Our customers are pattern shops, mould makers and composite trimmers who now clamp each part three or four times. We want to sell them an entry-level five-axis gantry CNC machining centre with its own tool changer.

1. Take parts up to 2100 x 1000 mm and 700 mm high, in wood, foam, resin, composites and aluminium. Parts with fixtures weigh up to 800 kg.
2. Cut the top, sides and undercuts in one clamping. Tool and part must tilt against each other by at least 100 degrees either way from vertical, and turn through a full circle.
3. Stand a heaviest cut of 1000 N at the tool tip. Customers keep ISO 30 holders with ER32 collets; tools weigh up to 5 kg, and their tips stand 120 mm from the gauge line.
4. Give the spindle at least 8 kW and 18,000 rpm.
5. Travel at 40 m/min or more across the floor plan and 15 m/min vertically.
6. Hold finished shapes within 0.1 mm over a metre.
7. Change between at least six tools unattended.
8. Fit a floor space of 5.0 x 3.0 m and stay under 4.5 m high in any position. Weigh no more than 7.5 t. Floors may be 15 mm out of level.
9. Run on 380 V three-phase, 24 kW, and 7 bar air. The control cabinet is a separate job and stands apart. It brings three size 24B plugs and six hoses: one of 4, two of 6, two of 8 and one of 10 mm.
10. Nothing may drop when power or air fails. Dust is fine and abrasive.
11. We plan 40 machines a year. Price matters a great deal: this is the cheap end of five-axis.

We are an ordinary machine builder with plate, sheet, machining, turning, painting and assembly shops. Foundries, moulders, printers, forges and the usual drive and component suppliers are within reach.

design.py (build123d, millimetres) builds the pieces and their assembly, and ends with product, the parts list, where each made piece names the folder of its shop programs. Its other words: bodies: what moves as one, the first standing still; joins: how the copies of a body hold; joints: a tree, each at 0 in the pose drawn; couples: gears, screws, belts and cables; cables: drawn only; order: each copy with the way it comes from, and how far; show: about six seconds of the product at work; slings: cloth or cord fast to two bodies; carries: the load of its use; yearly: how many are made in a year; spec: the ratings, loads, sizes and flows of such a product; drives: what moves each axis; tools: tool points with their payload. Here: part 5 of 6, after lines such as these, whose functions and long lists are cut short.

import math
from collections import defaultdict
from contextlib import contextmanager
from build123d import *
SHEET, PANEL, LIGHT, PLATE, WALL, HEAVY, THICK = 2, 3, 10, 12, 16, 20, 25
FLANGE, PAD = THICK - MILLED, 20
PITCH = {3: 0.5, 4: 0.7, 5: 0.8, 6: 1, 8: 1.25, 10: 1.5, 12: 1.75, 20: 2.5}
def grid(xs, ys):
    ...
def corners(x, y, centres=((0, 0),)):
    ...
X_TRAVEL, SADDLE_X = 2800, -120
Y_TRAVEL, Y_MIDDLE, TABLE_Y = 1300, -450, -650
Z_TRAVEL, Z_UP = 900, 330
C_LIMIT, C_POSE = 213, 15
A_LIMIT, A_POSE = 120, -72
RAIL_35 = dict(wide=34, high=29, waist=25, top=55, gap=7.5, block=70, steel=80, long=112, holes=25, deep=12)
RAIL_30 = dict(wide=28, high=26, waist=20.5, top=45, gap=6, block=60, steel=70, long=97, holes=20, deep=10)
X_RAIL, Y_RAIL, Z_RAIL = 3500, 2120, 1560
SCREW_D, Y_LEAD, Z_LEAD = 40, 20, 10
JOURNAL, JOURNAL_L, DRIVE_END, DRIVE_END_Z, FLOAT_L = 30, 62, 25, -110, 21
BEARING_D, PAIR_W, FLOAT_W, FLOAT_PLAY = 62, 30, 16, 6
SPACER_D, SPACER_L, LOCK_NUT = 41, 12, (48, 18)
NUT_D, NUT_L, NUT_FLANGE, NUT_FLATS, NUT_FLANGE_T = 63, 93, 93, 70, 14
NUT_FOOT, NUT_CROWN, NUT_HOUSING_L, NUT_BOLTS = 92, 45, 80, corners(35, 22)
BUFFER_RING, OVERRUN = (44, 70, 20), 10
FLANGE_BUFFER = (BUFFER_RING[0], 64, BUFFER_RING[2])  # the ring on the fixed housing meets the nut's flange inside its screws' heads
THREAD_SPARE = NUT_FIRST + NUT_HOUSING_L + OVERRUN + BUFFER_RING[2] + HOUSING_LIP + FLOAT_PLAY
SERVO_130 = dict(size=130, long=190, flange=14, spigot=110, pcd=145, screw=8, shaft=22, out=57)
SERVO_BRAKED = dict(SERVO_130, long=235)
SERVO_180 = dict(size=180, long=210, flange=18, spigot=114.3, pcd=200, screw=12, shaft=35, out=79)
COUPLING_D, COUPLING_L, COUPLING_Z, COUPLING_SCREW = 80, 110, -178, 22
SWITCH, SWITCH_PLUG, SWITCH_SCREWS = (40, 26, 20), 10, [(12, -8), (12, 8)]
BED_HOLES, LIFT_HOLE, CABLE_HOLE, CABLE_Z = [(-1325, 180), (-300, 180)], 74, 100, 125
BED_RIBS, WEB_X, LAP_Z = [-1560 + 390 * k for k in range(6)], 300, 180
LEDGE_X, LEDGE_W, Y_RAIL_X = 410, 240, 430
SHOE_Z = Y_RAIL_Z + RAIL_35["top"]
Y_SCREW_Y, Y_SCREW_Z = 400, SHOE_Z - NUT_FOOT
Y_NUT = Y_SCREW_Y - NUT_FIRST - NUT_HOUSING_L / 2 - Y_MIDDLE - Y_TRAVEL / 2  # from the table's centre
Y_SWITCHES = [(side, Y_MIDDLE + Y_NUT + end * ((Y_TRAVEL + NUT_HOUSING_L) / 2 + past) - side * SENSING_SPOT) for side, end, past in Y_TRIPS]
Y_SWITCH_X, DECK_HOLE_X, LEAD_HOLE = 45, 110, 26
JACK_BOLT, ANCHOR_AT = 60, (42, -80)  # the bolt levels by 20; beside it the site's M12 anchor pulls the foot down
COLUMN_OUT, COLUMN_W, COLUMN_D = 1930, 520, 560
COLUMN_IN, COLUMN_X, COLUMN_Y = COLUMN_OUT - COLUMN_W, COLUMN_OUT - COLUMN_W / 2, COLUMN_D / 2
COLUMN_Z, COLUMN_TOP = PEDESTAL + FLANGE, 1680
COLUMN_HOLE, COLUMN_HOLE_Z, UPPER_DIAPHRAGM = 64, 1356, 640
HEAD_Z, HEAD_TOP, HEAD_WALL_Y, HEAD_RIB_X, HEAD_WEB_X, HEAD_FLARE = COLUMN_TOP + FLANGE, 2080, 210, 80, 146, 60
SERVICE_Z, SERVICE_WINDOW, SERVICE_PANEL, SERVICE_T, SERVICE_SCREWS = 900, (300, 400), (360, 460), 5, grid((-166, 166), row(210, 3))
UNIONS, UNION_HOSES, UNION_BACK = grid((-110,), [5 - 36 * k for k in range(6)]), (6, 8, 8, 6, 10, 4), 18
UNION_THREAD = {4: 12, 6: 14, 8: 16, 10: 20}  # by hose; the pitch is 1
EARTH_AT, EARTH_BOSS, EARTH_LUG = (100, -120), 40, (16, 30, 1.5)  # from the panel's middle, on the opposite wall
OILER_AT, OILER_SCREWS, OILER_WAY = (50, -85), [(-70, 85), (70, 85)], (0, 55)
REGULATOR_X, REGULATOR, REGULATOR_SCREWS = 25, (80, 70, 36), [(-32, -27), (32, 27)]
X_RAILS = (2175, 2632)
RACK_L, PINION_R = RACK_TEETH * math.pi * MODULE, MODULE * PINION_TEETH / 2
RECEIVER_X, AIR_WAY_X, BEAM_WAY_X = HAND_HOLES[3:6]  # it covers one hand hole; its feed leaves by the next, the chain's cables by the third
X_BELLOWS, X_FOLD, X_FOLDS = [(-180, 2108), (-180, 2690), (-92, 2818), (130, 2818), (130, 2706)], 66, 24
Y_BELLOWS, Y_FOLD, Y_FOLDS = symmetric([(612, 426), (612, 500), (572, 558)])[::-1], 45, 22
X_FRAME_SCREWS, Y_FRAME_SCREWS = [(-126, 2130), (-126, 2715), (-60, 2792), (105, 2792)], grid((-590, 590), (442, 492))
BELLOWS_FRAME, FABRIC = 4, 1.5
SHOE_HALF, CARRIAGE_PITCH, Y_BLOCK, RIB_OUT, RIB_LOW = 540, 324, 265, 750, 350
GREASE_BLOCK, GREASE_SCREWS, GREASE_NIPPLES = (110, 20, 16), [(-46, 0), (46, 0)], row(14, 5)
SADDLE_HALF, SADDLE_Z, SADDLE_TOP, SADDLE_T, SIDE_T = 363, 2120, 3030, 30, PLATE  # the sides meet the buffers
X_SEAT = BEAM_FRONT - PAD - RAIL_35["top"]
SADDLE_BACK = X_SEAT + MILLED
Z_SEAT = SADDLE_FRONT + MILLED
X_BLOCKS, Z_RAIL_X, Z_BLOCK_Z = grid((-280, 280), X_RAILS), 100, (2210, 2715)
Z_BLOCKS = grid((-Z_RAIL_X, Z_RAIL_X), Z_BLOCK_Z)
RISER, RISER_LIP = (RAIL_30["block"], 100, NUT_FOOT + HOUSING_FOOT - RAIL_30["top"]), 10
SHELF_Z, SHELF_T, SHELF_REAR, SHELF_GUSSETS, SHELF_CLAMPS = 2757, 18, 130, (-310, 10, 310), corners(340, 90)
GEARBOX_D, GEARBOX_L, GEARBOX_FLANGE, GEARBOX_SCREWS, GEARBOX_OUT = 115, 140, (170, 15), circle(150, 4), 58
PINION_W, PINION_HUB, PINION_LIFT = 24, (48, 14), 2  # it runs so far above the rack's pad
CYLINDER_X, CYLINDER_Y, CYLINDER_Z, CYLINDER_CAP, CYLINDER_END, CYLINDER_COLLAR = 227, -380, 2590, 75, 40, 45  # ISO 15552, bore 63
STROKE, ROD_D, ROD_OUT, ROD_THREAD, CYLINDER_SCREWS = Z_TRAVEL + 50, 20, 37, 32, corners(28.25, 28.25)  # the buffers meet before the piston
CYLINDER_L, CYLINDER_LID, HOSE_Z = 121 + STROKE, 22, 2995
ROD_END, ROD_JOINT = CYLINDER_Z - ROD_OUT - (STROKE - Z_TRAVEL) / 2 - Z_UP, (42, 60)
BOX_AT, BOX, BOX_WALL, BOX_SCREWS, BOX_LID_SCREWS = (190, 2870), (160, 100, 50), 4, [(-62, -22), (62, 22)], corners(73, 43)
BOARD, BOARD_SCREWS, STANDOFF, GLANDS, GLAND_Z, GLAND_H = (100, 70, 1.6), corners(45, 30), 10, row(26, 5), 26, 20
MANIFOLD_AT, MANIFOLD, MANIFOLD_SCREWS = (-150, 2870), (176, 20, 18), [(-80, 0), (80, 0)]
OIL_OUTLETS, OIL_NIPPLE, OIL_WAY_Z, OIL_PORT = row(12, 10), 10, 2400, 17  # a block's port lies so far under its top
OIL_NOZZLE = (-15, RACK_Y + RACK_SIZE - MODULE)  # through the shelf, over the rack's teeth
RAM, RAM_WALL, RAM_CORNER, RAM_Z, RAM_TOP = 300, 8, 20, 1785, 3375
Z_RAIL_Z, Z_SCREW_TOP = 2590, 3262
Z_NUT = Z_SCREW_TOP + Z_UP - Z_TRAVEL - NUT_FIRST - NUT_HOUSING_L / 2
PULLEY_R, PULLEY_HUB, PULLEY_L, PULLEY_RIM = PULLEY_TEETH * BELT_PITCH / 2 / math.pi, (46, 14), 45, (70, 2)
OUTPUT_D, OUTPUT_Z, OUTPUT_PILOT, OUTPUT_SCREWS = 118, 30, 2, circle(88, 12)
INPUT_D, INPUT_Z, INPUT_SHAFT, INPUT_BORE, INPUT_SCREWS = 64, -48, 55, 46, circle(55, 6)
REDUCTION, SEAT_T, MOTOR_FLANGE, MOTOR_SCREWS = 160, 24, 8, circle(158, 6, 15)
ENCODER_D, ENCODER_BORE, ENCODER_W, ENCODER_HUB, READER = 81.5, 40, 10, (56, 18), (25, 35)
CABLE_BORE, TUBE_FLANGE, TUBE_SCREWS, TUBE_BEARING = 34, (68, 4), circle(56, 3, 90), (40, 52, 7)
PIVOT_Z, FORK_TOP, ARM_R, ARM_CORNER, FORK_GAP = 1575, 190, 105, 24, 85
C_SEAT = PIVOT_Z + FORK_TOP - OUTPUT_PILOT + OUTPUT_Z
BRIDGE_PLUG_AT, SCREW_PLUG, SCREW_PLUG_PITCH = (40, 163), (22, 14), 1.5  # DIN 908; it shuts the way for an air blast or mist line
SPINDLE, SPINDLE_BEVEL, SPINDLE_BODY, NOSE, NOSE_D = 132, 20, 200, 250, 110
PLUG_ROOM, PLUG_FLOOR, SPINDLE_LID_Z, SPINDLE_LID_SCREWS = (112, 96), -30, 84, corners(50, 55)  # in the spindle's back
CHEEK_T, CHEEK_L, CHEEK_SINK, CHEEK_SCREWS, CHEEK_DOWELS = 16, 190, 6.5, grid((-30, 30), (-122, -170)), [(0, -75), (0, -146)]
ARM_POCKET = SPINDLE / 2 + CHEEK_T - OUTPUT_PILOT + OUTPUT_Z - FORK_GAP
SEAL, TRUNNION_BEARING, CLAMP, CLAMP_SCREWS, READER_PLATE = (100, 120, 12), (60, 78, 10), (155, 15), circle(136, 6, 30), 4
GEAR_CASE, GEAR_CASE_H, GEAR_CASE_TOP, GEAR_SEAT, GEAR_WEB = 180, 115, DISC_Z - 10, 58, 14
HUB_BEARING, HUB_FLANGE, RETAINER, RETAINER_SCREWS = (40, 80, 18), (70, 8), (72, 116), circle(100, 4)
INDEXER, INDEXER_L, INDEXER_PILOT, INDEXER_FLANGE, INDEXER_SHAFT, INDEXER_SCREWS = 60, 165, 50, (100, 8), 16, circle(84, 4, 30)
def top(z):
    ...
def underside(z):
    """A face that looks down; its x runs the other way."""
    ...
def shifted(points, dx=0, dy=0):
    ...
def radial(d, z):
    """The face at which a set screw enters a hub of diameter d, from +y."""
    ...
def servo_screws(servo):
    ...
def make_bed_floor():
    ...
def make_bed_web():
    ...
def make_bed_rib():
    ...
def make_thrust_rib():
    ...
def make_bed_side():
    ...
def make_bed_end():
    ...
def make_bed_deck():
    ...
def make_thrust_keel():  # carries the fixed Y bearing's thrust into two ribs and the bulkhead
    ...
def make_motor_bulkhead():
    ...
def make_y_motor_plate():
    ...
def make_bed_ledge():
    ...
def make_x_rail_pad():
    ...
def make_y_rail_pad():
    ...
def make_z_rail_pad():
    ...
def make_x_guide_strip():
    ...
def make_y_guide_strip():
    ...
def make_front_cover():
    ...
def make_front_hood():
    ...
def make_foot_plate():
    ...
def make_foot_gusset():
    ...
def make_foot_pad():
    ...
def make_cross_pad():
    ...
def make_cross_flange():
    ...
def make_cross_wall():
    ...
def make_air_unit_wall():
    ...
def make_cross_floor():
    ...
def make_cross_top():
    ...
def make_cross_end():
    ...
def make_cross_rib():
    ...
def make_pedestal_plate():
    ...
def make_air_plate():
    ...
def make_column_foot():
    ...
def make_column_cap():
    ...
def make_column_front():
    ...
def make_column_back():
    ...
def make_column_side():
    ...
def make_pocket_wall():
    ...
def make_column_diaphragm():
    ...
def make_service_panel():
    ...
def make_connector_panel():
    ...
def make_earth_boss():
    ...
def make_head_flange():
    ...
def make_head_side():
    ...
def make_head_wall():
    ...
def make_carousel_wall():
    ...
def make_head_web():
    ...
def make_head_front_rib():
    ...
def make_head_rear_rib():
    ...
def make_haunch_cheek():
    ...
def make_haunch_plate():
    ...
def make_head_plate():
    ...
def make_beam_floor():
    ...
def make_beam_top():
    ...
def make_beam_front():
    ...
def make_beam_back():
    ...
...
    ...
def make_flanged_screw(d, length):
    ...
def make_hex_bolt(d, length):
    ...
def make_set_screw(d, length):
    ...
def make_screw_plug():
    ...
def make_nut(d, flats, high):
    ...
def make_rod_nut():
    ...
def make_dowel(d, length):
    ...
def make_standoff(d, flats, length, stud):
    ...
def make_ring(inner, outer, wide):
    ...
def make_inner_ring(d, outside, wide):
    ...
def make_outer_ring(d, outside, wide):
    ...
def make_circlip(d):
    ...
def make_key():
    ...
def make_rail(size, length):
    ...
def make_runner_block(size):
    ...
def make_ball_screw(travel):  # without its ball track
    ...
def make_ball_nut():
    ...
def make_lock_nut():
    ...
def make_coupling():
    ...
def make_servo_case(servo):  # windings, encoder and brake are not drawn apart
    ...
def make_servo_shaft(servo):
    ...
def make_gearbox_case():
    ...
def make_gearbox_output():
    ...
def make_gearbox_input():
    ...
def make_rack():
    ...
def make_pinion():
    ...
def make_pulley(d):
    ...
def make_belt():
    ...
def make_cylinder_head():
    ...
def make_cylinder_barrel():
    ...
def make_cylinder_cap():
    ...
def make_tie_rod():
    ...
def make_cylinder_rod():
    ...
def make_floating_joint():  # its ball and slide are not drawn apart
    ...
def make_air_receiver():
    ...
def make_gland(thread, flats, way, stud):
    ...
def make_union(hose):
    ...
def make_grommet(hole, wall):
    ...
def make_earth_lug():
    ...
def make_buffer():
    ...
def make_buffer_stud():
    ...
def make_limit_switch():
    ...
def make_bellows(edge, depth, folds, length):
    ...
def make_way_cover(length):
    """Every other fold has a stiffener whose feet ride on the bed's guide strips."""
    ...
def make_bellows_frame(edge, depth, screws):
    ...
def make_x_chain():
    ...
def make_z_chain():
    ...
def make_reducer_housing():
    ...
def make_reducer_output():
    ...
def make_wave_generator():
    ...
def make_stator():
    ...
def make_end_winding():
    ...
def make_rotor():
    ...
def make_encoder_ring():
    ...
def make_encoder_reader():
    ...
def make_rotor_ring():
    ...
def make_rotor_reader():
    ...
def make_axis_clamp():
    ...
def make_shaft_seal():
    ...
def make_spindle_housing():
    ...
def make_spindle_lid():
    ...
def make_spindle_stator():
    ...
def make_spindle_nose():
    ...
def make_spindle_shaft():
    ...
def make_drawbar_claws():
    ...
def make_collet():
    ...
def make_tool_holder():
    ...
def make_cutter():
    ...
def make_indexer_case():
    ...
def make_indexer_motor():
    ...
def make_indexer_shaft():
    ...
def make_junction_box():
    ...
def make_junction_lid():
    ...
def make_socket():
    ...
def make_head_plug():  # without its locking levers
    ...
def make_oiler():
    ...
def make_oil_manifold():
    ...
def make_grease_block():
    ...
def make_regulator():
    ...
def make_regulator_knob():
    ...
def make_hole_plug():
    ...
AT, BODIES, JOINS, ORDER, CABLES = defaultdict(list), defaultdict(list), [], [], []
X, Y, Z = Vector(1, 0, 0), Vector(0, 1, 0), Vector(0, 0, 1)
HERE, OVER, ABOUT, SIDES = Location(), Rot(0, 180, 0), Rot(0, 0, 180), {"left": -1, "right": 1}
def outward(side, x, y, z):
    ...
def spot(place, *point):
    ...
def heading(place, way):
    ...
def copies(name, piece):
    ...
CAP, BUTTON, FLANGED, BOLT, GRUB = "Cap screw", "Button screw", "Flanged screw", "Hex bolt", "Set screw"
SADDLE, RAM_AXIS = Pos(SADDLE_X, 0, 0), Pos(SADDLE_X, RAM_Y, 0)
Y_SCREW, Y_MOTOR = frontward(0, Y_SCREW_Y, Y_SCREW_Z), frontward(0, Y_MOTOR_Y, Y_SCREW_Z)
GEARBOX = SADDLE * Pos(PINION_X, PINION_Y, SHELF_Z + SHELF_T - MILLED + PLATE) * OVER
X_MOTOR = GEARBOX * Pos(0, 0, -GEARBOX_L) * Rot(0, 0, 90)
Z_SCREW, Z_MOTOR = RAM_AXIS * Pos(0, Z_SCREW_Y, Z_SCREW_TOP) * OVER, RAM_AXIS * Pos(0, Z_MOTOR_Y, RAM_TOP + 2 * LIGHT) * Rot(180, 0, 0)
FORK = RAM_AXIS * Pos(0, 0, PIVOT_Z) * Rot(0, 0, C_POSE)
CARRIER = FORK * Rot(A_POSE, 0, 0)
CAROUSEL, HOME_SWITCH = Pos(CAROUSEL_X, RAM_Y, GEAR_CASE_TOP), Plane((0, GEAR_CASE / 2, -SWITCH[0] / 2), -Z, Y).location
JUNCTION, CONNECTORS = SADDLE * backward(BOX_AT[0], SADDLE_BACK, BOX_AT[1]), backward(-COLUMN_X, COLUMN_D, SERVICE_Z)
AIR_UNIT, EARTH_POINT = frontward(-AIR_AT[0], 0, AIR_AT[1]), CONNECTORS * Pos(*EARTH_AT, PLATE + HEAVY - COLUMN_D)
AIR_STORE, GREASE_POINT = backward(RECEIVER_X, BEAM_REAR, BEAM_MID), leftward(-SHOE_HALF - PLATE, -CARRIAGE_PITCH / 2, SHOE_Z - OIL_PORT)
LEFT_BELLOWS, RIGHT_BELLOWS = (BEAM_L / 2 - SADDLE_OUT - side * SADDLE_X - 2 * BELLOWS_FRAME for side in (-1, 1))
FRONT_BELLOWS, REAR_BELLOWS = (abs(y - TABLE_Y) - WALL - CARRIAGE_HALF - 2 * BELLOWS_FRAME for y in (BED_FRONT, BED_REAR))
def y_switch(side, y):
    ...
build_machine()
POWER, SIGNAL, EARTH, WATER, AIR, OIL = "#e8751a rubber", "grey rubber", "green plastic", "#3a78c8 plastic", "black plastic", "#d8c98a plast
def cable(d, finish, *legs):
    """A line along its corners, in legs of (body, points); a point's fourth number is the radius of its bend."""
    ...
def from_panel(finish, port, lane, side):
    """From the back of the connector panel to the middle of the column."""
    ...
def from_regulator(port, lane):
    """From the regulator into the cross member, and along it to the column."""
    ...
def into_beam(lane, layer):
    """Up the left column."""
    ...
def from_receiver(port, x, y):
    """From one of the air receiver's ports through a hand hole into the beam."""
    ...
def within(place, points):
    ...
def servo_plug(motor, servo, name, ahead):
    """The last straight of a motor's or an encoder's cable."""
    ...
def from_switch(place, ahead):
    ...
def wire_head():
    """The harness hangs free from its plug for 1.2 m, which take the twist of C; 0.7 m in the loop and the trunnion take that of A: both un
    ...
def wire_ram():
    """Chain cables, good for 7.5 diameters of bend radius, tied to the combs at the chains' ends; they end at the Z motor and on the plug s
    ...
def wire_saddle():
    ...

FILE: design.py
def pipe_oil():
    """From the manifold to the eight X and Z blocks, the Z nut and the rack."""
    behind, ahead, outlet = X_SEAT + OIL_PORT, Z_SEAT - RISER[2] - OIL_PORT / 2, MANIFOLD_AT[1] - MANIFOLD[1] / 2 - OIL_NIPPLE

    def to_x_block(drop, x, z):
        return [(drop, behind, z), (x - math.copysign(RAIL_35["long"] / 2, x), behind, z)]

    def to_z_block(drop, x, z):
        way = math.copysign(1, z - OIL_WAY_Z)
        level = OIL_WAY_Z + 5 * way
        return [(drop, behind, level + 60), (x, behind, level), (x, ahead, level), (x, ahead, z - way * RAIL_30["long"] / 2)]

    def to_nut(drop, x, z):
        y = Z_SEAT - NUT_FOOT
        return [(drop, behind, OIL_WAY_Z), (x, behind, OIL_WAY_Z), (x, y, OIL_WAY_Z), (x, y, z), (-NUT_FLANGE / 2, y, z)]

    ends = [(to_x_block, at) for at in X_BLOCKS[1::-1]] + [(to_nut, (-Z_RAIL_X, Z_NUT + (NUT_HOUSING_L + NUT_FLANGE_T) / 2))]
    ends += [(to_z_block, at) for at in Z_BLOCKS] + [(to_x_block, at) for at in X_BLOCKS[2:]]
    for offset, (route, at) in zip(OIL_OUTLETS, ends):
        x, y = MANIFOLD_AT[0] + offset, SADDLE_BACK + MANIFOLD[2] / 2
        cable(4, OIL, ("saddle", within(SADDLE, [(x, y, outlet), (x, y, outlet - 20), (x, behind, outlet - 60), *route(x, *at)])))
    x, nozzle = MANIFOLD_AT[0] + OIL_OUTLETS[-1], SHELF_Z + SHELF_T + GLAND_H
    cable(4, OIL, ("saddle", within(SADDLE, [(x, y, outlet), (x, y, nozzle + 30), (*OIL_NOZZLE, nozzle + 30), (*OIL_NOZZLE, nozzle)])))


def pipe_grease():
    """From the nipples on the table's left skirt, under the shoe, to the four Y blocks and the Y nut."""
    z, port, flange = SHOE_Z - OIL_PORT, Y_BLOCK - RAIL_35["long"] / 2, Y_NUT + (NUT_HOUSING_L + NUT_FLANGE_T) / 2
    ends = [[(x, -port, z)] for x in (-Y_RAIL_X, Y_RAIL_X)] + [[(Y_RAIL_X, port, z)]]
    ends += [[(-90, flange, z), (-90, flange, Y_SCREW_Z), (-NUT_FLANGE / 2, flange, Y_SCREW_Z)], [(-Y_RAIL_X, port, z)]]
    for offset, end in zip(GREASE_NIPPLES, ends):
        x, y, _ = spot(GREASE_POINT, -offset, 0, 0)
        cable(4, OIL, ("table", within(Pos(0, TABLE_Y, 0), [(x, y, z), (end[0][0], y, z), *end])))


def wire_frame():
    def to_bed(finish, port, lane):
        x, y, z = -COLUMN_X - 30, COLUMN_Y + lane, CABLE_Z - 28
        return from_panel(finish, port, lane, 0) + [(x, y, COLUMN_Z + 250), (x, y, z, 60), (-WEB_X + 60, y, z)]

    def to_carousel(finish, port, lane, end):
        y, x = COLUMN_Y + lane, -COLUMN_OUT - 20 - lane / 2
        return from_panel(finish, port, lane, 0) + [(-COLUMN_X - 40, y, COLUMN_HOLE_Z - 100), (-COLUMN_X - 40, y, COLUMN_HOLE_Z), (x, y, COLUMN_HOLE_Z), (x, y, HEAD_Z + 30 + lane), *within(CAROUSEL, end)]

    for name, d, finish, port, lane in (("Y motor", 13, POWER, 0, 20), ("Y encoder", 7, SIGNAL, 2, 8)):
        plug = servo_plug(Y_MOTOR * ABOUT, SERVO_180, name, 35 + 2 * lane)
        x, y, _ = plug[0]
        cable(d, finish, ("frame", to_bed(finish, port, lane) + [(x, COLUMN_Y + lane, LAP_Z + lane - 40), (x, y, LAP_Z + lane - 40), *plug]))
    for (side, at), lane in zip(Y_SWITCHES, (-10, -4, -16, -28)):
        under_deck = [(side * DECK_HOLE_X, y, LAP_Z) for y in (COLUMN_Y + lane, at)]
        cable(4, SIGNAL, ("frame", to_bed(SIGNAL, 2, lane) + under_deck + from_switch(y_switch(side, at), DECK_HOLE_X - Y_SWITCH_X)[::-1]))
    plug, level, switch = 12 - INDEXER_L - GEAR_SEAT, HEAD_Z + 30 - GEAR_CASE_TOP, (GEAR_CASE + SWITCH[2]) / 2
    cable(9, "black rubber", ("frame", to_carousel(POWER, 1, -8, [(0, switch + 15, level - 8), (0, switch + 15, plug), (0, INDEXER / 2 + 21, plug)])))
    cable(4, "black rubber", ("frame", to_carousel(SIGNAL, 2, 2, [(-45, switch, level + 2), *from_switch(HOME_SWITCH, 45)[::-1]])))
    cable(10, AIR, ("frame", from_regulator(2, 30) + from_panel(AIR, 4, 30, 0)[::-1]))
    cable(10, AIR, ("frame", from_regulator(0, 0) + into_beam(0, 36) + from_receiver(0, AIR_WAY_X + 40, COLUMN_Y)[::-1]))
    cable(6, "black rubber", ("frame", from_regulator(1, 15) + from_panel(SIGNAL, 2, 15, 0)[::-1]))  # the supply's pressure switch
    cable(4, SIGNAL, ("frame", from_panel(SIGNAL, 2, 45, 0) + into_beam(45, 20) + from_receiver(1, AIR_WAY_X + 40, COLUMN_Y + 45)[::-1]))
    x, y = shifted([OILER_WAY], *OILER_AT)[0]
    cable(5, SIGNAL, ("frame", from_panel(SIGNAL, 2, -45, 0) + within(CONNECTORS, [(x + 10, y, -120), (x + 10, y, SERVICE_T)])))  # oiler
    cable(5, EARTH, ("frame", from_panel(POWER, 0, -50, 0) + within(EARTH_POINT, [(0, 120, 4), (0, EARTH_LUG[1], 4)])))


wire_ram()
wire_head()
wire_saddle()
pipe_oil()
pipe_grease()
wire_frame()


# ======== The product

STEEL, DC01, C45, ALUMINIUM = "mild steel S235", "steel DC01", "steel C45", "aluminium 6061-T6"
WHITE, RED, BLUE, BLACK, DARK = "#e4e4ea paint", "#d92320 paint", "#7486bd paint", "#17171a paint", "#2c2c30 paint"
BLACKENED, BRIGHT, ANODISED, BLACK_ANODISED = "blackened steel", "steel", "aluminium", "black anodised"


def made(material, finish, names, folder=None):
    return {name: {"folder": folder or name.lower().replace(" ", "_"), "material": material, "finish": finish} for name in names.split(", ")}


def bought(unit, *parts):
    """The parts of one bought unit: name, material, finish, grams, and its threads."""
    return {name: {"bought": unit, "material": material, "finish": finish, "grams": round(grams), **({"threads": sum(threads, [])} if threads else {})} for name, material, finish, grams, *threads in parts}

def threads(d, length, face, points=((0, 0),), male=False, pitch=None):
    return [{"male": male, "d": d, "pitch": pitch or PITCH[d], "from": list(spot(face.location, x, y, 0)), "to": list(spot(face.location, x, y, -length))} for x, y in points]


def ball_bearing(name, unit, grams):
    return bought(unit, (name + " inner", "steel", BRIGHT, 0.4 * grams), (name + " outer", "steel", BRIGHT, 0.6 * grams))


def servo(axis, unit, grams):
    return bought(unit, (axis + " servo", "aluminium", BLACK, 0.7 * grams), (axis + " servo shaft", "steel", BRIGHT, 0.3 * grams))


def ball_screw(axis, travel, lead):
    journal = threads(JOURNAL, JOURNAL_L - PAIR_W - SPACER_L + 2, underside(-JOURNAL_L), male=True, pitch=1.5)
    return bought(f"ball screw {SCREW_D} x {lead} with flanged nut and machined ends, {travel} of travel",
                  (axis + " ball screw", "steel", BRIGHT, 9.2 * (travel + THREAD_SPARE) + 650, journal), (axis + " ball nut", "steel", BRIGHT, 1471))


def runner(name, size, grams):
    return name, "steel", BRIGHT, grams, threads(8, size["deep"], top(size["top"]), corners(size["holes"], size["holes"]))


def union(hose, grams):
    d = UNION_THREAD[hose]
    return bought(f"bulkhead push-in union M{d} x 1 for hose {hose}", (f"Union {hose}", "brass", "chrome", grams, threads(d, UNION_BACK, top(0), male=True, pitch=1)))


def flanged_screw(d, length, grams):
    return bought(f"flanged button head screw M{d} x {length}, ISO 7380-2", (f"{FLANGED} M{d}x{length}", "steel", BLACKENED, grams, threads(d, length, top(0), male=True)))


def grommet(hole, grams):
    return bought(f"sleeve grommet for hole {hole}", (f"Grommet {hole}", "rubber NBR", "black rubber", grams))


def hub_screw(hub):
    return threads(6, hub[0] / 2 - 11, radial(hub[0], hub[1] / 2))


def axis(name, kind, carried_by, moves, place, way, limits=None):
    return {"name": name, "type": kind, "on": carried_by, "moves": moves, "at": list(place.position), "axis": heading(place, way), **({"range": limits} if limits else {})}


def drive(joint, by, rated, peak, speed, brake=False):
    return {"joint": joint, "by": by, "rated": rated, "peak": peak, "speed": speed, "brake": brake}


def geared(follows, joint, ratio, *between):
    return {"follows": follows, "drive": joint, "ratio": ratio, "between": list(between), "unit": True}


STANDARDS = {CAP: "ISO4762", BUTTON: "ISO7380", BOLT: "ISO4017", GRUB: "ISO4026", "Washer": "ISO7089", "Hex nut": "ISO4032", "Thin nut": "ISO4035", "Dowel": "ISO2338"}
CHAIN = {"bought": "cable chain, 140 x 44, 124 x 37 inside, with end brackets and strain relief combs", "material": "PA6", "finish": "black plastic"}
SPRINGY = {"material": "spring steel", "finish": BLACKENED, "flexible": True}
PINION_RATIO = -math.degrees(1 / PINION_R)


if __name__ == "__main__":
    assembly = Compound(children=[
        *copies("Bed floor", make_bed_floor()),  # Bed floor
        *copies("Bed web", make_bed_web()),  # Bed web
        *copies("Bed rib", make_bed_rib()),  # Bed rib
        *copies("Thrust rib", make_thrust_rib()),  # Thrust rib
        *copies("Bed side", make_bed_side()),  # Bed side
        *copies("Bed end", make_bed_end()),  # Bed end
        *copies("Motor bulkhead", make_motor_bulkhead()),  # Motor bulkhead
        *copies("Thrust keel", make_thrust_keel()),  # Thrust keel
        *copies("Bed deck", make_bed_deck()),  # Bed deck
        *copies("Bearing pad", make_bearing_pad()),  # Bearing pad
        *copies("Bed ledge", make_bed_ledge()),  # Bed ledge
        *copies("Y rail pad", make_y_rail_pad()),  # Y rail pad
        *copies("Y guide strip", make_y_guide_strip()),  # Y guide strip
        *copies("Foot plate", make_foot_plate()),  # Foot plate
        *copies("Foot gusset", make_foot_gusset()),  # Foot gusset
        *copies("Cross pad", make_cross_pad()),  # Cross pad
        *copies("Cross floor", make_cross_floor()),  # Cross floor
        *copies("Cross wall", make_cross_wall()),  # Cross wall
        *copies("Air unit wall", make_air_unit_wall()),  # Air unit wall
        *copies("Cross flange", make_cross_flange()),  # Cross flange
        *copies("Cross rib", make_cross_rib()),  # Cross rib
        *copies("Cross end", make_cross_end()),  # Cross end
        *copies("Cross top", make_cross_top()),  # Cross top
        *copies("Pedestal plate", make_pedestal_plate()),  # Pedestal plate
        *copies("Foot pad", make_foot_pad()),  # Foot pad
        *copies("Jam nut", make_nut(20, 30, 10)),  # Jam nut
        *copies("Y rail", make_rail(RAIL_35, Y_RAIL)),  # Y rail
        *copies("Block 35", make_runner_block(RAIL_35)),  # Block 35
        *copies("Limit switch", make_limit_switch()),  # Limit switch
        *copies("Grommet 26", make_grommet(LEAD_HOLE, SADDLE_T)),  # Grommet 26
        *copies("Y ball screw", make_ball_screw(Y_TRAVEL)),  # Y ball screw
        *copies("Y ball nut", make_ball_nut()),  # Y ball nut
        *copies("Nut housing", make_nut_housing()),  # Nut housing
        *copies("Buffer ring", make_ring(*BUFFER_RING)),  # Buffer ring
        *copies("Flange buffer ring", make_ring(*FLANGE_BUFFER)),  # Flange buffer ring
        *copies("Bearing housing", make_bearing_housing()),  # Bearing housing
        *copies("Screw bearing inner", make_inner_ring(JOURNAL, BEARING_D, PAIR_W / 2)),  # Screw bearing inner
        *copies("Screw bearing outer", make_outer_ring(JOURNAL, BEARING_D, PAIR_W / 2)),  # Screw bearing outer
        *copies("Bearing spacer", make_bearing_spacer()),  # Bearing spacer
        *copies("Lock nut", make_lock_nut()),  # Lock nut
        *copies("Bearing cap", make_bearing_cap()),  # Bearing cap
        *copies("Floating bearing inner", make_inner_ring(JOURNAL, BEARING_D, FLOAT_W)),  # Floating bearing inner
        *copies("Floating bearing outer", make_outer_ring(JOURNAL, BEARING_D, FLOAT_W)),  # Floating bearing outer
        *copies("Circlip 30", make_circlip(30)),  # Circlip 30
        *copies("Key", make_key()),  # Key
        *copies("Coupling", make_coupling()),  # Coupling
        *copies("Y motor plate", make_y_motor_plate()),  # Y motor plate
        *copies("Y servo", make_servo_case(SERVO_180)),  # Y servo
        *copies("Y servo shaft", make_servo_shaft(SERVO_180)),  # Y servo shaft
        *copies("Y bellows frame", make_bellows_frame(Y_BELLOWS, Y_FOLD, Y_FRAME_SCREWS)),  # Y bellows frame
        *copies("Rear bellows", make_way_cover(REAR_BELLOWS)),  # Rear bellows
        *copies("Front bellows", make_way_cover(FRONT_BELLOWS)),  # Front bellows
        *copies("Table deck", make_table_deck()),  # Table deck
        *copies("Table tube", make_table_tube()),  # Table tube
        *copies("Table spacer", make_table_spacer()),  # Table spacer
        *copies("Table end", make_table_end()),  # Table end
        *copies("Table apron", make_table_apron()),  # Table apron
        *copies("Table rib", make_table_rib()),  # Table rib
        *copies("Table shoe", make_table_shoe()),  # Table shoe
        *copies("Table skirt", make_table_skirt()),  # Table skirt
        *copies("Grease skirt", make_grease_skirt()),  # Grease skirt
        *copies("Grease block", make_grease_block()),  # Grease block
        *copies("Table top", make_table_top()),  # Table top
        *copies("Front cover", make_front_cover()),  # Front cover
        *copies("Front hood", make_front_hood()),  # Front hood
        *copies("Column foot", make_column_foot()),  # Column foot
        *copies("Column side", make_column_side()),  # Column side
        *copies("Pocket wall", make_pocket_wall()),  # Pocket wall
        *copies("Column diaphragm", make_column_diaphragm()),  # Column diaphragm
        *copies("Column front", make_column_front()),  # Column front
        *copies("Earth boss", make_earth_boss()),  # Earth boss
        *copies("Column back", make_column_back()),  # Column back
        *copies("Column cap", make_column_cap()),  # Column cap
        *copies("Beam floor", make_beam_floor()),  # Beam floor
        *copies("Beam front", make_beam_front()),  # Beam front
        *copies("Beam diaphragm", make_beam_diaphragm()),  # Beam diaphragm
        *copies("Beam top", make_beam_top()),  # Beam top
        *copies("Beam back", make_beam_back()),  # Beam back
        *copies("X rail pad", make_x_rail_pad()),  # X rail pad
        *copies("Rack pad", make_rack_pad()),  # Rack pad
        *copies("X guide strip", make_x_guide_strip()),  # X guide strip
        *copies("Beam end", make_beam_end()),  # Beam end
        *copies("Cap lug", make_cap_lug()),  # Cap lug
        *copies("Stop lug", make_stop_lug()),  # Stop lug
        *copies("Trip dog", make_trip_dog()),  # Trip dog
        *copies("Head plate", make_head_plate()),  # Head plate
        *copies("Carousel wall", make_carousel_wall()),  # Carousel wall
        *copies("Head wall", make_head_wall()),  # Head wall
        *copies("Head web", make_head_web()),  # Head web
        *copies("Head side", make_head_side()),  # Head side
        *copies("Head front rib", make_head_front_rib()),  # Head front rib
        *copies("Head rear rib", make_head_rear_rib()),  # Head rear rib
        *copies("Head flange", make_head_flange()),  # Head flange
        *copies("Haunch cheek", make_haunch_cheek()),  # Haunch cheek
        *copies("Haunch plate", make_haunch_plate()),  # Haunch plate
        *copies("Chain tray", make_chain_tray()),  # Chain tray
        *copies("Bellows channel", make_bellows_channel()),  # Bellows channel
        *copies("X rail", make_rail(RAIL_35, X_RAIL)),  # X rail
        *copies("Rack", make_rack()),  # Rack
        *copies("Buffer", make_buffer()),  # Buffer
        *copies("Buffer stud", make_buffer_stud()),  # Buffer stud
        *copies("Ram tube", make_ram_tube()),  # Ram tube
        *copies("Ram flange", make_ram_flange()),  # Ram flange
        *copies("Ram top", make_ram_top()),  # Ram top
        *copies("Plug shelf", make_plug_shelf()),  # Plug shelf
        *copies("Head socket", make_socket()),  # Head socket
        *copies("Head plug", make_head_plug()),  # Head plug
        *copies("Z rail pad", make_z_rail_pad()),  # Z rail pad
        *copies("Rod lug", make_rod_lug()),  # Rod lug
        *copies("Z rail", make_rail(RAIL_30, Z_RAIL)),  # Z rail
        *copies("Block 30", make_runner_block(RAIL_30)),  # Block 30
        *copies("Z ball screw", make_ball_screw(Z_TRAVEL)),  # Z ball screw
        *copies("Z ball nut", make_ball_nut()),  # Z ball nut
        *copies("Screw pulley", make_pulley(DRIVE_END)),  # Screw pulley
        *copies("Z motor plate", make_z_motor_plate()),  # Z motor plate
        *copies("Z servo", make_servo_case(SERVO_BRAKED)),  # Z servo
        *copies("Z servo shaft", make_servo_shaft(SERVO_BRAKED)),  # Z servo shaft
        *copies("Motor pulley", make_pulley(SERVO_130["shaft"])),  # Motor pulley
        *copies("Washer M8", make_ring(*WASHERS[8])),  # Washer M8
        *copies("Belt", make_belt()),  # Belt
        *copies("Riser", make_riser()),  # Riser
        *copies("Saddle plate", make_saddle_plate()),  # Saddle plate
        *copies("Saddle shelf", make_saddle_shelf()),  # Saddle shelf
        *copies("Saddle gusset", make_saddle_gusset()),  # Saddle gusset
        *copies("Saddle rib", make_saddle_rib()),  # Saddle rib
        *copies("Cable deck", make_cable_deck()),  # Cable deck
        *copies("Deck rib", make_deck_rib()),  # Deck rib
        *copies("Chain block", make_chain_block()),  # Chain block
        *copies("Switch pad", make_switch_pad()),  # Switch pad
        *copies("Saddle side", make_saddle_side()),  # Saddle side
        *copies("Cylinder bracket", make_cylinder_bracket()),  # Cylinder bracket
        *copies("Wing lid", make_wing_lid()),  # Wing lid
        *copies("Proximity switch", make_limit_switch()),  # Proximity switch
        *copies("Oil manifold", make_oil_manifold()),  # Oil manifold
        *copies("Oil nozzle", make_gland(8, 12, 4, SHELF_T + 4)),  # Oil nozzle
        *copies("Junction box", make_junction_box()),  # Junction box
        *copies("Gland", make_gland(12, 15, 7.5, 8)),  # Gland
        *copies("Board standoff", make_standoff(3, 5.5, STANDOFF, 4)),  # Board standoff
        *copies("Switch board", make_switch_board()),  # Switch board
        *copies("Junction lid", make_junction_lid()),  # Junction lid
        *copies("Cylinder head", make_cylinder_head()),  # Cylinder head
        *copies("Cylinder barrel", make_cylinder_barrel()),  # Cylinder barrel
        *copies("Cylinder cap", make_cylinder_cap()),  # Cylinder cap
        *copies("Tie rod", make_tie_rod()),  # Tie rod
        *copies("Cylinder rod", make_cylinder_rod()),  # Cylinder rod
        *copies("Floating joint", make_floating_joint()),  # Floating joint
        *copies("Rod nut", make_rod_nut()),  # Rod nut
        *copies("Air fitting", make_gland(16.66, 22, 10, 9)),  # Air fitting
        *copies("Gearbox plate", make_gearbox_plate()),  # Gearbox plate
        *copies("Gearbox", make_gearbox_case()),  # Gearbox
        *copies("Gearbox output", make_gearbox_output()),  # Gearbox output
        *copies("Gearbox input", make_gearbox_input()),  # Gearbox input
        *copies("Pinion", make_pinion()),  # Pinion
        *copies("X servo", make_servo_case(SERVO_130)),  # X servo
        *copies("X servo shaft", make_servo_shaft(SERVO_130)),  # X servo shaft
        *copies("Washer M10", make_ring(*WASHERS[10])),  # Washer M10
        *copies("C housing", make_c_housing()),  # C housing
        *copies("Reducer housing", make_reducer_housing()),  # Reducer housing
        *copies("Reducer output", make_reducer_output()),  # Reducer output
        *copies("Wave generator", make_wave_generator()),  # Wave generator
        *copies("Rotor hub", make_rotor_hub()),  # Rotor hub
        *copies("Rotor", make_rotor()),  # Rotor
        *copies("Motor housing", make_motor_housing()),  # Motor housing
        *copies("Stator", make_stator()),  # Stator
        *copies("End winding", make_end_winding()),  # End winding
        *copies("Rotor ring", make_rotor_ring()),  # Rotor ring
        *copies("Rotor reader", make_rotor_reader()),  # Rotor reader
        *copies("Motor cap", make_motor_cap()),  # Motor cap
        *copies("Encoder plate", make_encoder_plate()),  # Encoder plate
        *copies("Tube bearing inner", make_inner_ring(*TUBE_BEARING)),  # Tube bearing inner
        *copies("Tube bearing outer", make_outer_ring(*TUBE_BEARING)),  # Tube bearing outer
        *copies("Encoder reader", make_encoder_reader()),  # Encoder reader
        *copies("Fork bridge", make_fork_bridge()),  # Fork bridge
        *copies("Cable tube", make_cable_tube()),  # Cable tube
        *copies("Screw plug", make_screw_plug()),  # Screw plug
        *copies("Bridge cover", make_bridge_cover()),  # Bridge cover
        *copies("Encoder ring", make_encoder_ring()),  # Encoder ring
        *copies("Drive arm", make_drive_arm()),  # Drive arm
        *copies("Spindle cheek", make_spindle_cheek()),  # Spindle cheek
        *copies("Spindle housing", make_spindle_housing()),  # Spindle housing
        *copies("Spindle lid", make_spindle_lid()),  # Spindle lid
        *copies("Drawbar claws", make_drawbar_claws()),  # Drawbar claws
        *copies("Spindle stator", make_spindle_stator()),  # Spindle stator
        *copies("Spindle nose", make_spindle_nose()),  # Spindle nose
        *copies("Spindle shaft", make_spindle_shaft()),  # Spindle shaft
        *copies("Support arm", make_support_arm()),  # Support arm
        *copies("Shaft seal", make_shaft_seal()),  # Shaft seal
        *copies("Trunnion", make_trunnion()),  # Trunnion
        *copies("Trunnion bearing inner", make_inner_ring(*TRUNNION_BEARING)),  # Trunnion bearing inner
        *copies("Trunnion bearing outer", make_outer_ring(*TRUNNION_BEARING)),  # Trunnion bearing outer
        *copies("Axis clamp", make_axis_clamp()),  # Axis clamp
        *copies("Reader plate", make_reader_plate()),  # Reader plate
        *copies("Tool holder", make_tool_holder()),  # Tool holder
        *copies("Collet", make_collet()),  # Collet
        *copies("Cutter", make_cutter()),  # Cutter
        *copies("Drive cover", make_drive_cover()),  # Drive cover
        *copies("Support cover", make_support_cover()),  # Support cover
        *copies("X bellows frame", make_bellows_frame(X_BELLOWS, X_FOLD, X_FRAME_SCREWS)),  # X bellows frame
        *copies("Left bellows", make_bellows(X_BELLOWS, X_FOLD, X_FOLDS, LEFT_BELLOWS)),  # Left bellows
        *copies("Right bellows", make_bellows(X_BELLOWS, X_FOLD, X_FOLDS, RIGHT_BELLOWS)),  # Right bellows
        *copies("End cap half", make_end_cap_half()),  # End cap half
        *copies("End cap mate", make_end_cap_mate()),  # End cap mate
        *copies("End cap facets", make_end_cap_facets()),  # End cap facets
        *copies("Carousel arm plate", make_carousel_arm_plate()),  # Carousel arm plate
        *copies("Carousel arm", make_carousel_arm()),  # Carousel arm
        *copies("Carousel housing", make_carousel_housing()),  # Carousel housing
        *copies("Carousel hub", make_carousel_hub()),  # Carousel hub
        *copies("Hub bearing inner", make_inner_ring(*HUB_BEARING)),  # Hub bearing inner
        *copies("Hub bearing outer", make_outer_ring(*HUB_BEARING)),  # Hub bearing outer
        *copies("Circlip 40", make_circlip(40)),  # Circlip 40
        *copies("Bearing retainer", make_bearing_retainer()),  # Bearing retainer
        *copies("Indexer gearbox", make_indexer_case()),  # Indexer gearbox
        *copies("Indexer motor", make_indexer_motor()),  # Indexer motor
        *copies("Indexer shaft", make_indexer_shaft()),  # Indexer shaft
        *copies("Carousel disc", make_carousel_disc()),  # Carousel disc
        *copies("Tool gripper", make_tool_gripper()),  # Tool gripper
        *copies("Carousel drum", make_carousel_drum()),  # Carousel drum
        *copies("Left wing cover", make_wing_cover()),  # Left wing cover
        *copies("Right wing cover", make_wing_cover()),  # Right wing cover
        *copies("Cable duct", make_cable_duct()),  # Cable duct
        *copies("Z chain", make_z_chain()),  # Z chain
        *copies("Duct lid", make_duct_lid()),  # Duct lid
        *copies("X chain", make_x_chain()),  # X chain
        *copies("Hex nut M6", make_nut(6, 10, 5.2)),  # Hex nut M6
        *copies("Ram cover", make_ram_cover()),  # Ram cover
        *copies("Ram lower cover", make_ram_lower_cover()),  # Ram lower cover
        *copies("Hole plug", make_hole_plug()),  # Hole plug
        *copies("Belt guard", make_belt_guard()),  # Belt guard
        *copies("Hood wrap", make_hood_wrap()),  # Hood wrap
        *copies("Hood front", make_hood_front()),  # Hood front
        *copies("Hood back", make_hood_back()),  # Hood back
        *copies("Grommet 64", make_grommet(COLUMN_HOLE, PLATE)),  # Grommet 64
        *copies("Grommet 74", make_grommet(LIFT_HOLE, WALL)),  # Grommet 74
        *copies("Earth lug", make_earth_lug()),  # Earth lug
        *copies("Service panel", make_service_panel()),  # Service panel
        *copies("Connector panel", make_connector_panel()),  # Connector panel
        *copies("Socket", make_socket()),  # Socket
        *copies("Union 6", make_union(6)),  # Union 6
        *copies("Thin nut M14x1", make_nut(14, 21, 7)),  # Thin nut M14x1
        *copies("Union 8", make_union(8)),  # Union 8
        *copies("Thin nut M16x1", make_nut(16, 24, 8)),  # Thin nut M16x1
        *copies("Union 10", make_union(10)),  # Union 10
        *copies("Thin nut M20x1", make_nut(20, 30, 10)),  # Thin nut M20x1
        *copies("Union 4", make_union(4)),  # Union 4
        *copies("Thin nut M12x1", make_nut(12, 18, 6)),  # Thin nut M12x1
        *copies("Oiler", make_oiler()),  # Oiler
        *copies("Air receiver", make_air_receiver()),  # Air receiver
        *copies("Air plate", make_air_plate()),  # Air plate
        *copies("Regulator", make_regulator()),  # Regulator
        *copies("Regulator knob", make_regulator_knob()),  # Regulator knob
        *copies("Button screw M4x6", make_button_screw(4, 6)),  # Button screw M4x6
        *copies("Button screw M4x8", make_button_screw(4, 8)),  # Button screw M4x8
        *copies("Button screw M4x10", make_button_screw(4, 10)),  # Button screw M4x10
        *copies("Button screw M4x30", make_button_screw(4, 30)),  # Button screw M4x30
        *copies("Button screw M5x8", make_button_screw(5, 8)),  # Button screw M5x8
        *copies("Button screw M5x10", make_button_screw(5, 10)),  # Button screw M5x10
        *copies("Button screw M5x12", make_button_screw(5, 12)),  # Button screw M5x12
        *copies("Button screw M6x12", make_button_screw(6, 12)),  # Button screw M6x12
        *copies("Button screw M6x16", make_button_screw(6, 16)),  # Button screw M6x16
        *copies("Button screw M8x16", make_button_screw(8, 16)),  # Button screw M8x16
        *copies("Cap screw M3x6", make_cap_screw(3, 6)),  # Cap screw M3x6
        *copies("Cap screw M3x8", make_cap_screw(3, 8)),  # Cap screw M3x8
        *copies("Cap screw M3x12", make_cap_screw(3, 12)),  # Cap screw M3x12
        *copies("Cap screw M3x20", make_cap_screw(3, 20)),  # Cap screw M3x20
        *copies("Cap screw M4x12", make_cap_screw(4, 12)),  # Cap screw M4x12
        *copies("Cap screw M4x16", make_cap_screw(4, 16)),  # Cap screw M4x16
        *copies("Cap screw M5x20", make_cap_screw(5, 20)),  # Cap screw M5x20
        *copies("Cap screw M5x45", make_cap_screw(5, 45)),  # Cap screw M5x45
        *copies("Cap screw M6x8", make_cap_screw(6, 8)),  # Cap screw M6x8
        *copies("Cap screw M6x16", make_cap_screw(6, 16)),  # Cap screw M6x16
        *copies("Cap screw M6x20", make_cap_screw(6, 20)),  # Cap screw M6x20
        *copies("Cap screw M6x25", make_cap_screw(6, 25)),  # Cap screw M6x25
        *copies("Cap screw M6x30", make_cap_screw(6, 30)),  # Cap screw M6x30
        *copies("Cap screw M6x35", make_cap_screw(6, 35)),  # Cap screw M6x35
        *copies("Cap screw M8x16", make_cap_screw(8, 16)),  # Cap screw M8x16
        *copies("Cap screw M8x20", make_cap_screw(8, 20)),  # Cap screw M8x20
        *copies("Cap screw M8x22", make_cap_screw(8, 22)),  # Cap screw M8x22
        *copies("Cap screw M8x25", make_cap_screw(8, 25)),  # Cap screw M8x25
        *copies("Cap screw M8x30", make_cap_screw(8, 30)),  # Cap screw M8x30
        *copies("Cap screw M8x35", make_cap_screw(8, 35)),  # Cap screw M8x35
        *copies("Cap screw M8x130", make_cap_screw(8, 130)),  # Cap screw M8x130
        *copies("Cap screw M10x20", make_cap_screw(10, 20)),  # Cap screw M10x20
        *copies("Cap screw M10x25", make_cap_screw(10, 25)),  # Cap screw M10x25
        *copies("Cap screw M10x30", make_cap_screw(10, 30)),  # Cap screw M10x30
        *copies("Cap screw M10x40", make_cap_screw(10, 40)),  # Cap screw M10x40
        *copies("Cap screw M10x45", make_cap_screw(10, 45)),  # Cap screw M10x45
        *copies("Cap screw M10x60", make_cap_screw(10, 60)),  # Cap screw M10x60
        *copies("Cap screw M10x70", make_cap_screw(10, 70)),  # Cap screw M10x70
        *copies("Cap screw M10x90", make_cap_screw(10, 90)),  # Cap screw M10x90
        *copies("Cap screw M12x35", make_cap_screw(12, 35)),  # Cap screw M12x35
        *copies("Cap screw M12x40", make_cap_screw(12, 40)),  # Cap screw M12x40
        *copies("Cap screw M12x45", make_cap_screw(12, 45)),  # Cap screw M12x45
        *copies("Dowel 6x24", make_dowel(6, 24)),  # Dowel 6x24
        *copies("Dowel 8x24", make_dowel(8, 24)),  # Dowel 8x24
        *copies("Dowel 16x45", make_dowel(16, 45)),  # Dowel 16x45
        *copies("Flanged screw M4x16", make_flanged_screw(4, 16)),  # Flanged screw M4x16
        *copies("Flanged screw M4x20", make_flanged_screw(4, 20)),  # Flanged screw M4x20
        *copies("Hex bolt M20x45", make_hex_bolt(20, 45)),  # Hex bolt M20x45
        *copies("Hex bolt M20x60", make_hex_bolt(20, JACK_BOLT)),  # Hex bolt M20x60
        *copies("Set screw M4x8", make_set_screw(4, 8)),  # Set screw M4x8
        *copies("Set screw M6x10", make_set_screw(6, 10)),  # Set screw M6x10
        *copies("Set screw M8x20", make_set_screw(8, 20)),  # Set screw M8x20
    ])

product = {
    "name": "Five-axis fixed-bridge machining centre",
    "yearly": 40,
    "pieces": {
        **made(STEEL, WHITE, "Bed floor, Bed web, Bed rib, Bed side, Bed end, Motor bulkhead, Bed deck, Bed ledge, Foot plate, Foot gusset"),
        **made(STEEL, WHITE, "Thrust rib, Thrust keel, Cross pad, X guide strip, Y guide strip"),
        **made(STEEL, WHITE, "Cross floor, Cross wall, Air unit wall, Cross flange, Cross rib, Cross end, Cross top, Pedestal plate"),
        **made(STEEL, WHITE, "Column foot, Column side, Column diaphragm, Column front, Column back, Column cap, Earth boss, Service panel, Connector panel"),
        **made(STEEL, WHITE, "Head plate, Head wall, Carousel wall, Head side, Head front rib, Head rear rib, Head flange, Haunch cheek, Haunch plate, Carousel arm plate"),
        **made(STEEL, WHITE, "Beam floor, Beam front, Beam diaphragm, Beam top, Beam back, Cap lug, Stop lug, Trip dog, Chain tray"),
        **made(STEEL, WHITE, "X rail pad, Y rail pad, Z rail pad, Rack pad, Bearing pad, Ram tube, Ram flange, Ram top, Plug shelf, Rod lug, Cable duct"),
        **made(STEEL, WHITE, "Table deck, Table tube, Table spacer, Table end, Table apron, Table rib, Table shoe, Table skirt, Grease skirt"),
        **made(STEEL, BLUE, "Saddle plate, Saddle shelf, Saddle gusset, Saddle rib, Saddle side, Chain block, Cable deck, Deck rib, Switch pad, Cylinder bracket, Wing lid, Beam end, Air plate"),
        **made(STEEL, DARK, "Pocket wall, Head web, Carousel arm"),
        **made(STEEL, BLACKENED, "Foot pad, Bearing cap, Riser, Y motor plate, Z motor plate, Gearbox plate, Bearing retainer"),
        **made(C45, BLACKENED, "Bearing housing, Nut housing, Bearing spacer, Rotor hub, Cable tube, Trunnion, Carousel hub"),
        **made(DC01, WHITE, "Front cover, Front hood, Ram cover, Hood wrap, Hood front, Hood back, Belt guard, Duct lid, Bellows channel"),
        **made(DC01, RED, "End cap half, End cap mate, End cap facets, Ram lower cover"),
        **made(DC01, WHITE, "Left wing cover", "wing_cover"),
        **made(DC01, BLUE, "Right wing cover", "wing_cover"),
        **made(DC01, BLACK, "Bridge cover"),
        **made(ALUMINIUM, BLACK_ANODISED, "C housing, Fork bridge, Drive arm, Support arm, Spindle cheek, Carousel housing"),
        **made(ALUMINIUM, ANODISED, "Motor housing, Motor cap, Encoder plate, Reader plate, Carousel disc"),
        **made("phenolic laminate", "#8d8d9e plastic", "Table top"),  # soft enough to follow its steel frame as the shop warms
        **made("aluminium 3003-H14", BLACK, "Carousel drum"),
        **made("PA12", RED, "Drive cover, Support cover"),
        **made("acetal (POM)", "#ececec plastic", "Tool gripper"),
        **made("FR4", "green plastic", "Switch board"),
        **{name: {"bought": name.replace(kind, standard)} for name in AT for kind, standard in STANDARDS.items() if name.startswith(kind)},
        "Jam nut": {"bought": "ISO4035 M20"},
        "Rod nut": {"bought": "ISO10511 M16x1.5"},
        **flanged_screw(4, 16, 2), **flanged_screw(4, 20, 2),
        "X chain": {**CHAIN, "grams": 3800},
        "Z chain": {**CHAIN, "grams": 2200},
        **bought("profile rail and carriage 35, standard, 49.5 kN", ("X rail", "steel", BRIGHT, 6.3 * X_RAIL), ("Y rail", "steel", BRIGHT, 6.3 * Y_RAIL), runner("Block 35", RAIL_35, 1450)),
        **bought("profile rail and carriage 30, standard, 38.7 kN", ("Z rail", "steel", BRIGHT, 4.47 * Z_RAIL), runner("Block 30", RAIL_30, 880)),
        **ball_screw("Y", Y_TRAVEL, Y_LEAD),
        **ball_screw("Z", Z_TRAVEL, Z_LEAD),
        **ball_bearing("Screw bearing", "angular contact ball bearing 30 x 62 x 15, 60 degrees, sealed", 230),
        **ball_bearing("Floating bearing", "ball bearing 6206-2RS, 30 x 62 x 16", 200),
        **ball_bearing("Hub bearing", "ball bearing 6208-2RS, 40 x 80 x 18", 370),
        **ball_bearing("Tube bearing", "ball bearing 61808-2RS, 40 x 52 x 7", 34),
        **ball_bearing("Trunnion bearing", "ball bearing 61812-2RS, 60 x 78 x 10", 110),
        **bought("precision lock nut M30 x 1.5", ("Lock nut", "steel", BLACKENED, 150, threads(JOURNAL, LOCK_NUT[1], top(LOCK_NUT[1]), pitch=1.5))),
        "Circlip 30": {**SPRINGY, "bought": "shaft circlip DIN 471 30 x 1.5, groove 28.6 x 1.6", "grams": 3.3},
        "Circlip 40": {**SPRINGY, "bought": "shaft circlip DIN 471 40 x 1.75, groove 37.5 x 1.85", "grams": 6},
        **bought("parallel key DIN 6885 A 8 x 7 x 32", ("Key", "steel", BRIGHT, 13)),
        **bought("polyurethane buffer ring 44 x 70 x 20", ("Buffer ring", "TPU", "#c9a23a plastic", 55)),
        **bought("polyurethane buffer ring 44 x 64 x 20", ("Flange buffer ring", "TPU", "#c9a23a plastic", 40)),
        **bought("rubber buffer 40 x 30 with M8 stud", ("Buffer", "rubber NBR", "black rubber", 42), ("Buffer stud", "steel", "zinc steel", 28, threads(8, 23, top(0), male=True))),
        **bought("disc coupling, 35 and 25 bores with keyways, 120 N m", ("Coupling", "aluminium", ANODISED, 1300, *[threads(8, 27.5, radial(COUPLING_D, z)) for z in (COUPLING_SCREW, COUPLING_L - COUPLING_SCREW)])),
        **servo("X", "AC servo motor 400 V 1.8 kW, 130 flange, absolute encoder", 8800),
        **servo("Y", "AC servo motor 400 V 2.9 kW, 180 flange, absolute encoder", 13500),
        **servo("Z", "AC servo motor 400 V 1.8 kW, 130 flange, absolute encoder, spring-applied brake 24 V", 11000),
        **bought("planetary gearbox 115, 10:1, 3 arcmin of backlash", ("Gearbox", "steel", BLACK, 6200, threads(8, 20, underside(-GEARBOX_L), servo_screws(SERVO_130))), ("Gearbox output", "steel", BRIGHT, 1900), ("Gearbox input", "steel", BRIGHT, 600)),
        **bought("rack and pinion set, module 2, 32 teeth, hardened and ground", ("Rack", "steel", BLACKENED, 12200), ("Pinion", "steel", BLACKENED, 640, hub_screw(PINION_HUB))),
        **bought("timing pulley HTD 5M, 40 teeth, bore 25", ("Screw pulley", "aluminium", ANODISED, 270, hub_screw(PULLEY_HUB))),
        **bought("timing pulley HTD 5M, 40 teeth, bore 22", ("Motor pulley", "aluminium", ANODISED, 280, hub_screw(PULLEY_HUB))),
        **bought("timing belt HTD 750-5M-25", ("Belt", "rubber CR", "black rubber", 70)),
        **bought(f"air cylinder ISO 15552, bore 63, stroke {STROKE}, 10 bar",
                 ("Cylinder head", "aluminium", DARK, 450, *[threads(8, 16, face, CYLINDER_SCREWS) for face in (underside(0), top(CYLINDER_END))],
                  threads(16.66, 10, radial(CYLINDER_CAP, CYLINDER_END / 2), pitch=1.337)),
                 ("Cylinder barrel", "aluminium", ANODISED, 1900), ("Cylinder cap", "aluminium", DARK, 320, threads(8, 16, top(CYLINDER_LID), CYLINDER_SCREWS)),
                 ("Tie rod", "steel", "zinc steel", 390, *[threads(8, 20, face, male=True) for face in (underside(CYLINDER_END - 14), top(CYLINDER_L - CYLINDER_LID + 14))]),
                 ("Cylinder rod", "steel", "chrome", 2800, threads(16, ROD_THREAD, top(0), male=True, pitch=1.5))),
        **bought("push-in fitting G3/8 for hose 10, with hose-burst valve", ("Air fitting", "brass", "chrome", 35, threads(16.66, 9, top(0), male=True, pitch=1.337))),
        **bought("floating joint M16 x 1.5, 2 mm and 4 degrees", ("Floating joint", "steel", BLACKENED, 560, threads(16, ROD_THREAD, top(0), male=True, pitch=1.5), threads(16, ROD_THREAD + 3, top(ROD_JOINT[1]), pitch=1.5))),
        **bought("air receiver 40 litres, 11 bar, with check valve, safety valve, drain and pressure switch 24 V", ("Air receiver", "steel", WHITE, 16000)),
        **bought("grease block with five nipples DIN 71412", ("Grease block", "steel", "zinc steel", 260)),
        **bought("oil nozzle M8 for hose 4", ("Oil nozzle", "brass", "brass", 15, threads(8, SHELF_T + 4, top(0), male=True))),
        **union(4, 18), **union(6, 26), **union(8, 34), **union(10, 55),
        **grommet(LEAD_HOLE, 7), **grommet(COLUMN_HOLE, 9), **grommet(LIFT_HOLE, 13),
        **bought("ring terminal M8 for 6 mm2, tinned", ("Earth lug", "copper", "zinc steel", 5)),
        **bought("cable gland M12 x 1.5", ("Gland", "PA6", "grey plastic", 5, threads(12, 8, top(0), male=True, pitch=1.5))),
        **bought("precision air regulator G3/8, 0.5 to 8 bar, relieving, with locking knob and pressure switch 24 V", ("Regulator", "aluminium", BLUE, 520, threads(12, 20, top(REGULATOR[2]))),
                 ("Regulator knob", "PA6", "black plastic", 40, threads(12, 16, top(0), male=True))),
        **bought("automatic oiler 24 V 12 W, 1 litre, with level switch", ("Oiler", "PA6", "#c8c4b0 plastic", 1900)),
        **bought("oil manifold with ten metering valves", ("Oil manifold", "brass", "brass", 500)),
        **bought("inductive limit switch 24 V, PNP, normally closed, 8 mm range from its top", ("Limit switch", "PBT-GF30", "#e0b020 plastic", 40)),
        **bought("inductive limit switch 24 V, PNP, normally closed, 8 mm range from its end", ("Proximity switch", "PBT-GF30", "#e0b020 plastic", 40)),
        **bought("junction box 160 x 100 x 54 with clear lid, IP65", ("Junction box", "aluminium", "grey paint", 430, threads(4, 12, top(BOX[2]), BOX_LID_SCREWS), threads(3, BOX_WALL, top(BOX_WALL), BOARD_SCREWS),
                  threads(12, BOX_WALL, Plane.XZ.offset(BOX[1] / 2), grid(GLANDS, (GLAND_Z,)), pitch=1.5), threads(12, BOX_WALL, Plane.YZ.offset(BOX[0] / 2), [(0, GLAND_Z)], pitch=1.5)),
                 ("Junction lid", "PC", "clear", 75)),
        **bought("hexagon standoff M3 x 10, male and female", ("Board standoff", "brass", "brass", 2, threads(3, 4, top(0), male=True), threads(3, 6, top(STANDOFF)))),
        **bought(f"strain wave reducer, size 40, high-torque series, {REDUCTION}:1, hollow, with crossed roller bearing",
                 ("Reducer housing", "steel", BRIGHT, 4900), ("Reducer output", "steel", BRIGHT, 1800, threads(6, 10, top(OUTPUT_Z), OUTPUT_SCREWS)),
                 ("Wave generator", "steel", BRIGHT, 480, threads(4, 7, underside(INPUT_Z), INPUT_SCREWS))),

        **bought("frameless torque motor 115 x 25, 400 V 1 kW, 3.7 N m at 2600 rpm", ("Stator", "steel", BRIGHT, 760), ("End winding", "copper", "copper", 110), ("Rotor", "steel", BLACKENED, 330)),
        **bought("absolute magnetic ring encoder 5 V, 20 bit", ("Encoder ring", "steel", BRIGHT, 384, threads(4, 8, radial(ENCODER_HUB[0], ENCODER_W + 4))), ("Encoder reader", "aluminium", BLACK, 32)),
        **bought("absolute magnetic ring encoder 5 V, 20 bit, multi-turn, read on its face", ("Rotor ring", "steel", BRIGHT, 85), ("Rotor reader", "aluminium", BLACK, 10)),
        **bought("rotary clamp for shaft 60, spring applied, air released, 300 N m", ("Axis clamp", "steel", BRIGHT, 1700)),
        **bought("shaft seal DIN 3760 100 x 120 x 12", ("Shaft seal", "rubber NBR", "black rubber", 91)),
        **bought("motor spindle 380 V 10 kW, 22000 rpm, ISO 30, water cooled, with drawbar",
                 ("Spindle housing", "aluminium", BLACK_ANODISED, 7500, threads(4, 10, top(SPINDLE_LID_Z), SPINDLE_LID_SCREWS), *[threads(8, 14, Plane(outward(side, SPINDLE / 2, 0, 0)), CHEEK_SCREWS) for side in (-1, 1)]),
                 ("Spindle lid", "aluminium", BLACK_ANODISED, 120), ("Spindle stator", "steel", "copper", 4200), ("Spindle nose", "steel", BLACKENED, 2700),
                 ("Spindle shaft", "steel", BRIGHT, 3700), ("Drawbar claws", "spring steel", BLACKENED, 80)),
        **bought("tool holder ISO 30 with ER32 collet and pull stud", ("Tool holder", "steel", BRIGHT, 720), ("Collet", "spring steel", BRIGHT, 140)),
        **bought("HSS router cutter 12 x 100", ("Cutter", "steel", BRIGHT, 75)),
        **bought("servo gear motor 230 V 200 W, planetary 50:1", ("Indexer gearbox", "steel", BLACK, 1500), ("Indexer motor", "aluminium", ANODISED, 900), ("Indexer shaft", "steel", BRIGHT, 120)),
        **bought("pleated beam cover with PVC stiffeners and end frames", ("Left bellows", "fabric", "black fabric", 5000), ("Right bellows", "fabric", "black fabric", 5000),
                 ("X bellows frame", "steel", BLACK, 2000, threads(4, BELLOWS_FRAME, top(BELLOWS_FRAME), X_FRAME_SCREWS))),
        **bought("pleated way cover with PVC stiffeners and end frames", ("Front bellows", "fabric", "black fabric", 3500), ("Rear bellows", "fabric", "black fabric", 3500),
                 ("Y bellows frame", "steel", BLACK, 2000, threads(4, BELLOWS_FRAME, top(BELLOWS_FRAME), Y_FRAME_SCREWS))),
        **bought("keyed modular panel socket, size 24B, 500 V 35 A, with earth", ("Socket", "aluminium", "grey paint", 380)),
        **bought("keyed modular connector, size 24B, 500 V 35 A, with earth, signal and air inserts", ("Head socket", "aluminium", "grey paint", 380), ("Head plug", "aluminium", "grey paint", 450)),
        **bought("screw plug DIN 908 M22 x 1.5", ("Screw plug", "steel", "zinc steel", 55, threads(*SCREW_PLUG, top(0), male=True, pitch=SCREW_PLUG_PITCH))),
        **bought("hole plug 22", ("Hole plug", "LDPE", "#8a1612 plastic", 2)),
    },
    "bodies": dict(BODIES),
    "joins": JOINS,
    # The ranges are the controller's; on X, Y and Z a switch trips 5 beyond each end, and a buffer stands 10 beyond it.
    # 65 before each end of X and Y a slow-down switch makes the drive itself brake to 150 mm/s, which takes 54 at most: a buffer then meets 30 J or less.
    "joints": [
        axis("Y", "slide", "frame", "table", Pos(Y_RAIL_X, TABLE_Y, SHOE_Z), Y, [Y_MIDDLE - TABLE_Y + side * Y_TRAVEL / 2 for side in (-1, 1)]),
        axis("X", "slide", "frame", "saddle", Pos(SADDLE_X, SADDLE_BACK, X_RAILS[0]), X, [side * X_TRAVEL / 2 - SADDLE_X for side in (-1, 1)]),
        axis("Z", "slide", "saddle", "ram", RAM_AXIS * Pos(Z_RAIL_X, RAM / 2 + PAD, Z_RAIL_Z), Z, [Z_UP - Z_TRAVEL, Z_UP]),
        axis("C", "hinge", "ram", "fork", RAM_AXIS * Pos(0, 0, C_SEAT), Z, [-C_LIMIT - C_POSE, C_LIMIT - C_POSE]),
        axis("A", "hinge", "fork", "carrier", FORK, X, [-A_LIMIT - A_POSE, A_LIMIT - A_POSE]),
        axis("spindle", "hinge", "carrier", "spindle", CARRIER * Pos(0, 0, -SPINDLE_BODY), -Z),
        axis("carousel", "hinge", "frame", "carousel", CAROUSEL, Z),
        axis("Y screw", "hinge", "frame", "y screw", Y_SCREW, -Z),
        axis("X pinion", "hinge", "saddle", "x pinion", GEARBOX, -Z),
        axis("X rotor", "hinge", "saddle", "x rotor", X_MOTOR, -Z),
        axis("Z screw", "hinge", "ram", "z screw", Z_SCREW, -Z),
        axis("Z rotor", "hinge", "ram", "z rotor", Z_MOTOR, -Z),
        axis("C rotor", "hinge", "ram", "c rotor", RAM_AXIS * Pos(0, 0, C_SEAT), Z),
        axis("A rotor", "hinge", "fork", "a rotor", FORK * Pos(-FORK_GAP - ARM_POCKET, 0, 0), X),
    ],
    "couples": [
        geared("Y screw", "Y", -360 / Y_LEAD, "Y ball screw-1", "Y ball nut-1"),
        geared("X pinion", "X", PINION_RATIO, "Pinion-1", "Rack-1"),
        geared("X rotor", "X pinion", 10, "Gearbox input-1", "Gearbox output-1"),
        geared("Z screw", "Z", 360 / Z_LEAD, "Z ball screw-1", "Z ball nut-1"),
        {"follows": "Z rotor", "drive": "Z screw", "between": ["Motor pulley-1", "Screw pulley-1"], "belt": "Belt-1"},
        geared("C rotor", "C", -REDUCTION, "Wave generator-1", "Reducer output-1"),
        geared("A rotor", "A", -REDUCTION, "Wave generator-2", "Reducer output-2"),
    ],
